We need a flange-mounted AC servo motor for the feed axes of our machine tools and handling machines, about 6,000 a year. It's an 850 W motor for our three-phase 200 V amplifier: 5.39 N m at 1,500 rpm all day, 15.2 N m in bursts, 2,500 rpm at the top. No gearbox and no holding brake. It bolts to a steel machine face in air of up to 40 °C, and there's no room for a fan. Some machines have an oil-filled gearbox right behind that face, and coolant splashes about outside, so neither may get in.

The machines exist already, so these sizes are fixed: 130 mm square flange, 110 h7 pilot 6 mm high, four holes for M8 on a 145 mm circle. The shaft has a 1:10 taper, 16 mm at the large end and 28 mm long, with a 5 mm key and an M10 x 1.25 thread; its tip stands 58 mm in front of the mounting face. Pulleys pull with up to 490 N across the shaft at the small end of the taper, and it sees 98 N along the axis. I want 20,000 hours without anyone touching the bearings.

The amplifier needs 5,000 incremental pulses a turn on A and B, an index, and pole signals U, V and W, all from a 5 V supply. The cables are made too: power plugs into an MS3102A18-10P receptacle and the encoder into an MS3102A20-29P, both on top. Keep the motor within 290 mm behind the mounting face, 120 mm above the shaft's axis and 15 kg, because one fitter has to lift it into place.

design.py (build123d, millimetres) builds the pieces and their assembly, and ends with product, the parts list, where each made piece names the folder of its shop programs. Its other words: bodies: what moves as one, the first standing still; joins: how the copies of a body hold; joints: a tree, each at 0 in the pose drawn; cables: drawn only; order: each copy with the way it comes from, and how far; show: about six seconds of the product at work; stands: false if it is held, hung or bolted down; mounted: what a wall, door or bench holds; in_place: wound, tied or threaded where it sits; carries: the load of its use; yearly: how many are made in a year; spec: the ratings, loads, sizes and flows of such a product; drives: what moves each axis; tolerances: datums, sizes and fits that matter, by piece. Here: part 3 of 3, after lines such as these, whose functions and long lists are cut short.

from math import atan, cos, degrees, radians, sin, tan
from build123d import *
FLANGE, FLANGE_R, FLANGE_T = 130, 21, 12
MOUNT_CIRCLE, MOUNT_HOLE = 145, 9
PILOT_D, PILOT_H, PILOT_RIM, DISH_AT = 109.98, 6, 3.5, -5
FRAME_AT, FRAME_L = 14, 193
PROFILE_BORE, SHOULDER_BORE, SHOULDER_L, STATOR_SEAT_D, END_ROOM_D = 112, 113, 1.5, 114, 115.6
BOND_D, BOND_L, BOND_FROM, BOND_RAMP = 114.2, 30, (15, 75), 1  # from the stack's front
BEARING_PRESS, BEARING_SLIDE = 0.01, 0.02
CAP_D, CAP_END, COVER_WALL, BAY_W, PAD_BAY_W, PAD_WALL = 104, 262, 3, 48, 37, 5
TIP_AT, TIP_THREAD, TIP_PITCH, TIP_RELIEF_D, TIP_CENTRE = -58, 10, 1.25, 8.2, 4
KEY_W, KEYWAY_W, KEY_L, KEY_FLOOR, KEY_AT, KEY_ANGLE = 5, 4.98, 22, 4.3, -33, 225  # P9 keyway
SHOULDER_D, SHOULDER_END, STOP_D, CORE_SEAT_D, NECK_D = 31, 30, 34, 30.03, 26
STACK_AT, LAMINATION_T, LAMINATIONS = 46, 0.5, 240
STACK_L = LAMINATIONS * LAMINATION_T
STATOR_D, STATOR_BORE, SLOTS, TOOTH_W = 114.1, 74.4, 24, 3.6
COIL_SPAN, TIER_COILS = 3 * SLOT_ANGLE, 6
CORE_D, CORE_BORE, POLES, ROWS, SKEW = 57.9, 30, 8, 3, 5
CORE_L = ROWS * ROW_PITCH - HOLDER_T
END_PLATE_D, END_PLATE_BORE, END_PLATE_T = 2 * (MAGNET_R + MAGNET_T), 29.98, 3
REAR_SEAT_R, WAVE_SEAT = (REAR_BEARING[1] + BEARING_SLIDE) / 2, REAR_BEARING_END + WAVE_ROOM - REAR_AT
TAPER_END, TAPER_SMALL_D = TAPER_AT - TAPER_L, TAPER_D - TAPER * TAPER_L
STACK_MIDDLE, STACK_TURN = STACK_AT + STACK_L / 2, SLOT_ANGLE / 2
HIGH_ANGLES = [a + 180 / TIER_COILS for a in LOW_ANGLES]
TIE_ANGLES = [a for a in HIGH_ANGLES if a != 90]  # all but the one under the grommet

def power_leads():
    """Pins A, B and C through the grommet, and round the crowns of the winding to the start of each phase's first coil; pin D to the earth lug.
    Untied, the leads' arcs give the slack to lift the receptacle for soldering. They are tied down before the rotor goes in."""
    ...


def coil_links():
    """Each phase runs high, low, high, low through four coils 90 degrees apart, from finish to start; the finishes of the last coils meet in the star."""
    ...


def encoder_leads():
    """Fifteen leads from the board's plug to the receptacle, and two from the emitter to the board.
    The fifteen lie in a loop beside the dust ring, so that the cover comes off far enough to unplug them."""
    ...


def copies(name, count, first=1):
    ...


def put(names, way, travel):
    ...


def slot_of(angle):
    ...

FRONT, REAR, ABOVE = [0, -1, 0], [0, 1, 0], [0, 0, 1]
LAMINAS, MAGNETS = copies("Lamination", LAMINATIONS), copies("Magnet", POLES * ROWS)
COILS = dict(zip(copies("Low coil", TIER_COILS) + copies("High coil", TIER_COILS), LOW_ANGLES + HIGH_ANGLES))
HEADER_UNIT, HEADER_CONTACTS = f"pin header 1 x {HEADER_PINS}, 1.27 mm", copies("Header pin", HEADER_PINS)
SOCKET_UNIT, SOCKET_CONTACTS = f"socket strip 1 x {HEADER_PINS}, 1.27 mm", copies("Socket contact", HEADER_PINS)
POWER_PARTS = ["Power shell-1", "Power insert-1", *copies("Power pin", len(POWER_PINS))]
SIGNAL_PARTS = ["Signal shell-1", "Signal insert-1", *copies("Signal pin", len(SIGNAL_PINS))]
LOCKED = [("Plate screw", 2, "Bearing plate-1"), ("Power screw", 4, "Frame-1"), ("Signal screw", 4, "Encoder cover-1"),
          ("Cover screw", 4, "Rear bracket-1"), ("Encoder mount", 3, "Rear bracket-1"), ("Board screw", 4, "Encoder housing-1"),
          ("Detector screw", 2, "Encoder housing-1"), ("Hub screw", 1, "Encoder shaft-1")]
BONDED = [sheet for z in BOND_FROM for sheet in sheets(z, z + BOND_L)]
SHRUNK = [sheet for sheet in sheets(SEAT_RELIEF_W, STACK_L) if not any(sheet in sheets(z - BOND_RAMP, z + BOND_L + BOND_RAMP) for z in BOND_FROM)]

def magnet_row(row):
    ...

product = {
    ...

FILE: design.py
    "bodies": {
        "housing": ["Frame-1"],
        # the encoder turns with the rotor through the coupling, whose slider also shifts a few hundredths in its slots
        "rotor": ["Shaft-1", "Key-1", "Retaining ring-1", "Rotor core-1", *copies("End plate", 2), *MAGNETS, *copies("Magnet holder", ROWS - 1), "Magnet band-1",
                  "Front bearing inner ring-1", "Rear bearing inner ring-1", "Coupling-1", *copies("Coupling spring", 2), "Encoder shaft-1",
                  *copies("Encoder bearing inner ring", 2), "Disc hub-1", "Code disc-1", "Hub screw-1"],
    },
    "joins": [
        *[[a, b, "weld"] for a, b in zip(LAMINAS, LAMINAS[1:])],  # four seams in the notches of the yoke
        *[[sheet, "Frame-1", "press"] for sheet in SHRUNK],  # the hot frame is shrunk on
        *[[sheet, "Frame-1", "glue"] for sheet in BONDED],
        *[[f"Slot liner-{k}", LAMINAS[0], "glue"] for k in range(1, SLOTS + 1)],
        *[[coil, f"{piece}-{slot_of(a + side * COIL_SPAN / 2)}", "glue"] for coil, a in COILS.items() for side in (-1, 1) for piece in ("Slot liner", "Slot wedge")],
        *[[f"Phase separator-{k + 1}", f"High coil-{k % TIER_COILS + 1}", "glue"] for k in range(2 * TIER_COILS)],
        *[[belt_copy, coil, "glue"] for belt_copy in copies("Phase belt", 2) for coil in copies("Low coil", TIER_COILS)],
        *[[tie_copy, f"High coil-{HIGH_ANGLES.index(a) + 1}", "tie"] for tie_copy, a in zip(copies("Lead tie", len(TIE_ANGLES)), TIE_ANGLES)],
        *[[tape_copy, coil, "glue"] for tape_copy in copies("End turn tape", 2) for coil in copies("Low coil", TIER_COILS)],
        *[[piece, "Shaft-1", "press"] for piece in ("Rotor core-1", *copies("End plate", 2))],  # shrunk on at 200 C
        *[[piece, "Shaft-1", "press"] for piece in ("Front bearing inner ring-1", "Rear bearing inner ring-1", "Key-1")],
        ["Retaining ring-1", "Shaft-1", "snap"],
        *[[piece, "Rotor core-1", "glue"] for piece in (*MAGNETS, *copies("Magnet holder", ROWS - 1))],
        *[[magnet_copy, "Magnet band-1", "glue"] for magnet_copy in MAGNETS],
        ["Front bearing outer ring-1", "Front bracket-1", "press"], ["Oil seal-1", "Front bracket-1", "press"],
        ["Label-1", "Frame-1", "glue"], ["Heat sign-1", "Frame-1", "glue"], ["Grommet-1", "Frame-1", "snap"],
        # the encoder's bearings are bonded while the spring preloads them
        *[[ring, "Encoder housing-1", "glue"] for ring in copies("Encoder bearing outer ring", 2)],
        *[[ring, "Encoder shaft-1", "glue"] for ring in copies("Encoder bearing inner ring", 2)],
        *[[screw, piece, "glue"] for name, count, piece in LOCKED for screw in copies(name, count)],
        *[[screw, spacer, "glue"] for screw, spacer in zip(copies("Mount screw", 3), copies("Encoder mount", 3))],  # thread lock, after phasing
        ["Code disc-1", "Disc hub-1", "glue"],  # its tracks are centred on the turning spindle before the glue is cured
        ["Emitter-1", "Dust ring-1", "glue"],
        *[[pin, "Encoder housing-1", "glue"] for pin in copies("Detector dowel", 2)],  # with the bearings' retaining compound, so that they can't walk onto the disc
        ["Photodetector-1", "Detector board-1", "solder"], *[[pin, "Detector board-1", "solder"] for pin in HEADER_CONTACTS],
        ["Board socket-1", "Main board-1", "solder"], *[[pin, "Main board-1", "solder"] for pin in SOCKET_CONTACTS],
        ["Board plug-1", "Board socket-1", "press"],  # it is held by a latch that a finger lifts
    ],
    # the shrink fits of stator and rotor, which carry the torque and the balance, the pilot's h7 and the rear bearing's seat
    "tolerances": {
        "Frame": {"features": [{"at": [STATOR_SEAT_D / 2, 0, STACK_AT - FRAME_AT + z], "size": [-0.035, 0]}  # M7 on each land
                               for z in (BOND_FROM[0] / 2, STACK_L / 2, STACK_L - BOND_FROM[0] / 2)]},
        "Lamination": {"features": [{"at": [STATOR_D / 2, 0, LAMINATION_T / 2], "size": [0, 0.025]}]},
        "Shaft": {"features": [{"at": [CORE_SEAT_D / 2, 0, STACK_MIDDLE], "size": "js6", "ra": 0.8}]},
        "Rotor core": {"features": [{"at": [CORE_BORE / 2, 0, CORE_L / 2], "size": "H6"}]},
        "End plate": {"features": [{"at": [END_PLATE_BORE / 2, 0, END_PLATE_T / 2], "size": "JS7"}]},
        "Front bracket": {"features": [{"at": [PILOT_D / 2, 0, -PILOT_H / 2], "size": [-0.015, 0.02]}]},
        "Rear bracket": {"features": [{"at": [REAR_SEAT_R, 0, 0], "size": [-BEARING_SLIDE, 0.005]}]},  # 47 H7, for the 6204
    },
    "joints": [{"name": "shaft", "type": "hinge", "on": "housing", "moves": "rotor", "at": [0, 0, FLANGE / 2], "axis": FRONT}],
    # 8 poles, 144 turns a phase, 0.83 mWb a pole: 0.98 N m/A cold and 0.86 warm; 147 V between lines at 2500 rpm; no gearing and no brake
    "drives": [{"joint": "shaft", "by": ["High coil-1", "Magnet-1"], "rated": 5.39, "peak": 15.2, "speed": 2500 * 6, "brake": False}],
    # Supply: the amplifier stands in a cabinet of its own; it has the breaker and the overload trip, and its emergency stop opens the contactor and shorts the phases.
    #   Motor rail: three-phase 200 V, 6.3 A rated, 17.7 A peak. Power pins A, B, C - red, white, black class F leads of 1.25 mm2 - phases U, V, W, in star.
    #   Earth: power pin D - green lead - lug on a toothed washer, screwed to the frame. The through bolts and the cover's screws earth the brackets and the cover;
    #   the receptacle's screws clamp its shell and the connector block to the frame, bare metal on bare metal.
    #   Encoder rail: 5 V, 0.25 A from the amplifier. Signal pins - 15 leads - keyed plug - main board (5 V, 0 V, and A, B, Z, U, V, W as RS-422 pairs). The screen meets the housing at a board screw.
    #   Photodetector: 5 V and six logic outputs by the header; 1250 lines x 4 give 5000 pulses a turn, 208 kHz at top speed.
    #   Emitter, by the header, the main board and two leads.
    "cables": power_leads() + coil_links() + encoder_leads(),
    "order": [
        {"group": "stator", "steps": [
            *[put(name, REAR, 5) for name in LAMINAS],
            put(copies("Slot liner", SLOTS), REAR, 130),
            # the coils are wound on a former, drawn in through the slots' mouths and then formed
            {"put": copies("Low coil", TIER_COILS), "in_place": "wound"},
            put(copies("Phase separator", TIER_COILS), FRONT, 20), put(copies("Phase separator", TIER_COILS, TIER_COILS + 1), REAR, 20),
            put("Phase belt-1", FRONT, 20), put("Phase belt-2", REAR, 20),
            {"put": copies("High coil", TIER_COILS), "in_place": "wound"},
            put(copies("Slot wedge", SLOTS), REAR, 150), {"put": copies("End turn tape", 2), "in_place": "wound"}]},
        {"group": "front end", "steps": [put("Front bracket-1", REAR, 10), put(copies("Plate O-ring", 2), REAR, 10), put("O-ring-1", REAR, 15)]},
        {"group": "drive end", "steps": [
            put("Shaft-1", REAR, 10), put("End plate-1", REAR, 185), put("Rotor core-1", REAR, 185),
            put("Magnet holder-1", REAR, 140), *magnet_row(0), *magnet_row(1), put("Magnet holder-2", REAR, 100), *magnet_row(2), put("End plate-2", REAR, 60),
            {"put": ["Magnet band-1"], "in_place": "wound"},  # the rotor is then cured, balanced at its end plates and magnetised
            put(["Rear bearing inner ring-1", "Rear bearing outer ring-1"], REAR, 25),
            put("Bearing plate-1", FRONT, 85),
            put(["Front bearing inner ring-1", "Front bearing outer ring-1"], FRONT, 80), put("Retaining ring-1", FRONT, 65),
            put("@front end", FRONT, 85), put(copies("Plate screw", 2), FRONT, 30)]},
        {"group": "rear end", "steps": [put("Rear bracket-1", REAR, 10), put("O-ring-2", FRONT, 15), put("Wave washer-1", FRONT, 25)]},
        {"group": "detector", "steps": [put("Detector board-1", REAR, 5), put("Photodetector-1", REAR, 10), put(["Stacking header-1", *HEADER_CONTACTS], REAR, 10)]},
        {"group": "board", "steps": [put("Main board-1", REAR, 5), put("Board socket-1", REAR, 10), put(["Header socket-1", *SOCKET_CONTACTS], FRONT, 10)]},
        {"group": "slider", "steps": [put("Coupling-1", REAR, 5), put("Coupling spring-1", FRONT, 5), put("Coupling spring-2", REAR, 5)]},
        {"group": "encoder", "steps": [
            put("Encoder housing-1", REAR, 10), put(copies("Detector dowel", 2), REAR, 10),
            put(["Encoder bearing outer ring-1", "Encoder bearing inner ring-1"], REAR, 20), put("Preload spring-1", REAR, 15),
            put(["Encoder bearing outer ring-2", "Encoder bearing inner ring-2"], REAR, 10), put("Encoder shaft-1", FRONT, 35),
            put("Disc hub-1", REAR, 10), put("Hub screw-1", REAR, 15), put("@detector", REAR, 15), put(copies("Detector screw", 2), REAR, 15),
            put("Code disc-1", REAR, 10), put("Dust ring-1", REAR, 20), put("@board", REAR, 15),
            put(copies("Board screw", 4), REAR, 25), put("Emitter-1", REAR, 15)]},
        {"group": "cover", "steps": [
            put("Encoder cover-1", REAR, 10), put("Signal gasket-1", ABOVE, 10), put(SIGNAL_PARTS, ABOVE, 15), put(copies("Signal screw", 4), ABOVE, 30)]},
        put("Frame-1", ABOVE, 10), put("@stator", REAR, 195), put("Grommet-1", ABOVE, 15),
        put("Earth washer-1", ABOVE, 10), put("Earth lug-1", ABOVE, 10), put("Earth screw-1", ABOVE, 15),
        put("Block gasket-1", ABOVE, 10), put("Connector block-1", ABOVE, 15),
        put("Power O-ring-1", ABOVE, 10), put(POWER_PARTS, ABOVE, 15), put(copies("Power screw", 4), ABOVE, 35),
        {"put": copies("Lead tie", len(TIE_ANGLES)), "in_place": "tied"},  # through the open rear end
        put("@drive end", FRONT, 210), put("@rear end", REAR, 25),
        put(copies("Lock washer", 4), FRONT, 15), put(copies("Through bolt", 4), FRONT, 225),
        put("Oil seal-1", FRONT, 60), put("Key-1", [-cos(radians(KEY_ANGLE)), 0, sin(radians(KEY_ANGLE))], 10),
        put(copies("Encoder mount", 3), REAR, 15), put("@slider", REAR, 15), put("@encoder", REAR, 35),
        put(copies("Mount washer", 3), REAR, 20), put(copies("Mount screw", 3), REAR, 20),
        put("Cover gasket-1", REAR, 45), put(copies("Gasket washer", 4), REAR, 10),
        put("Board plug-1", ABOVE, 10), put("@cover", REAR, 45), put(copies("Cover screw", 4), REAR, 50), put("Label-1", ABOVE, 10), put("Heat sign-1", ABOVE, 10),
    ],

    "show": [{"move": {"shaft": 180}, "seconds": 1}, {"move": {"shaft": 360}, "seconds": 1}, {"move": {"shaft": 0}, "seconds": 1.5},
             {"move": {"shaft": 1080}, "seconds": 2.5, "steady": True}],
    "stands": False, "mounted": ["Front bracket-1"],
    "carries": [{"on": ["Shaft-1"], "newtons": 490}],
    "spec": {"grams": 13000, "size": [FLANGE, CAP_END - TIP_AT, None], "volts": 200, "watts": 850,
             "mates": [["Front bracket-1", f"PCD {MOUNT_CIRCLE}"], ["Shaft-1", f"M{TIP_THREAD}x{TIP_PITCH}"]],
             "loads": [{"on": "Shaft-1", "newtons": 490, "way": [0, 0, -1], "at": [0, TAPER_END, FLANGE / 2]},
                       {"on": "Shaft-1", "newtons": 98, "way": REAR, "at": [0, TIP_AT, FLANGE / 2]},
                       {"joint": "shaft", "newton_metres": 15.2}]},
}
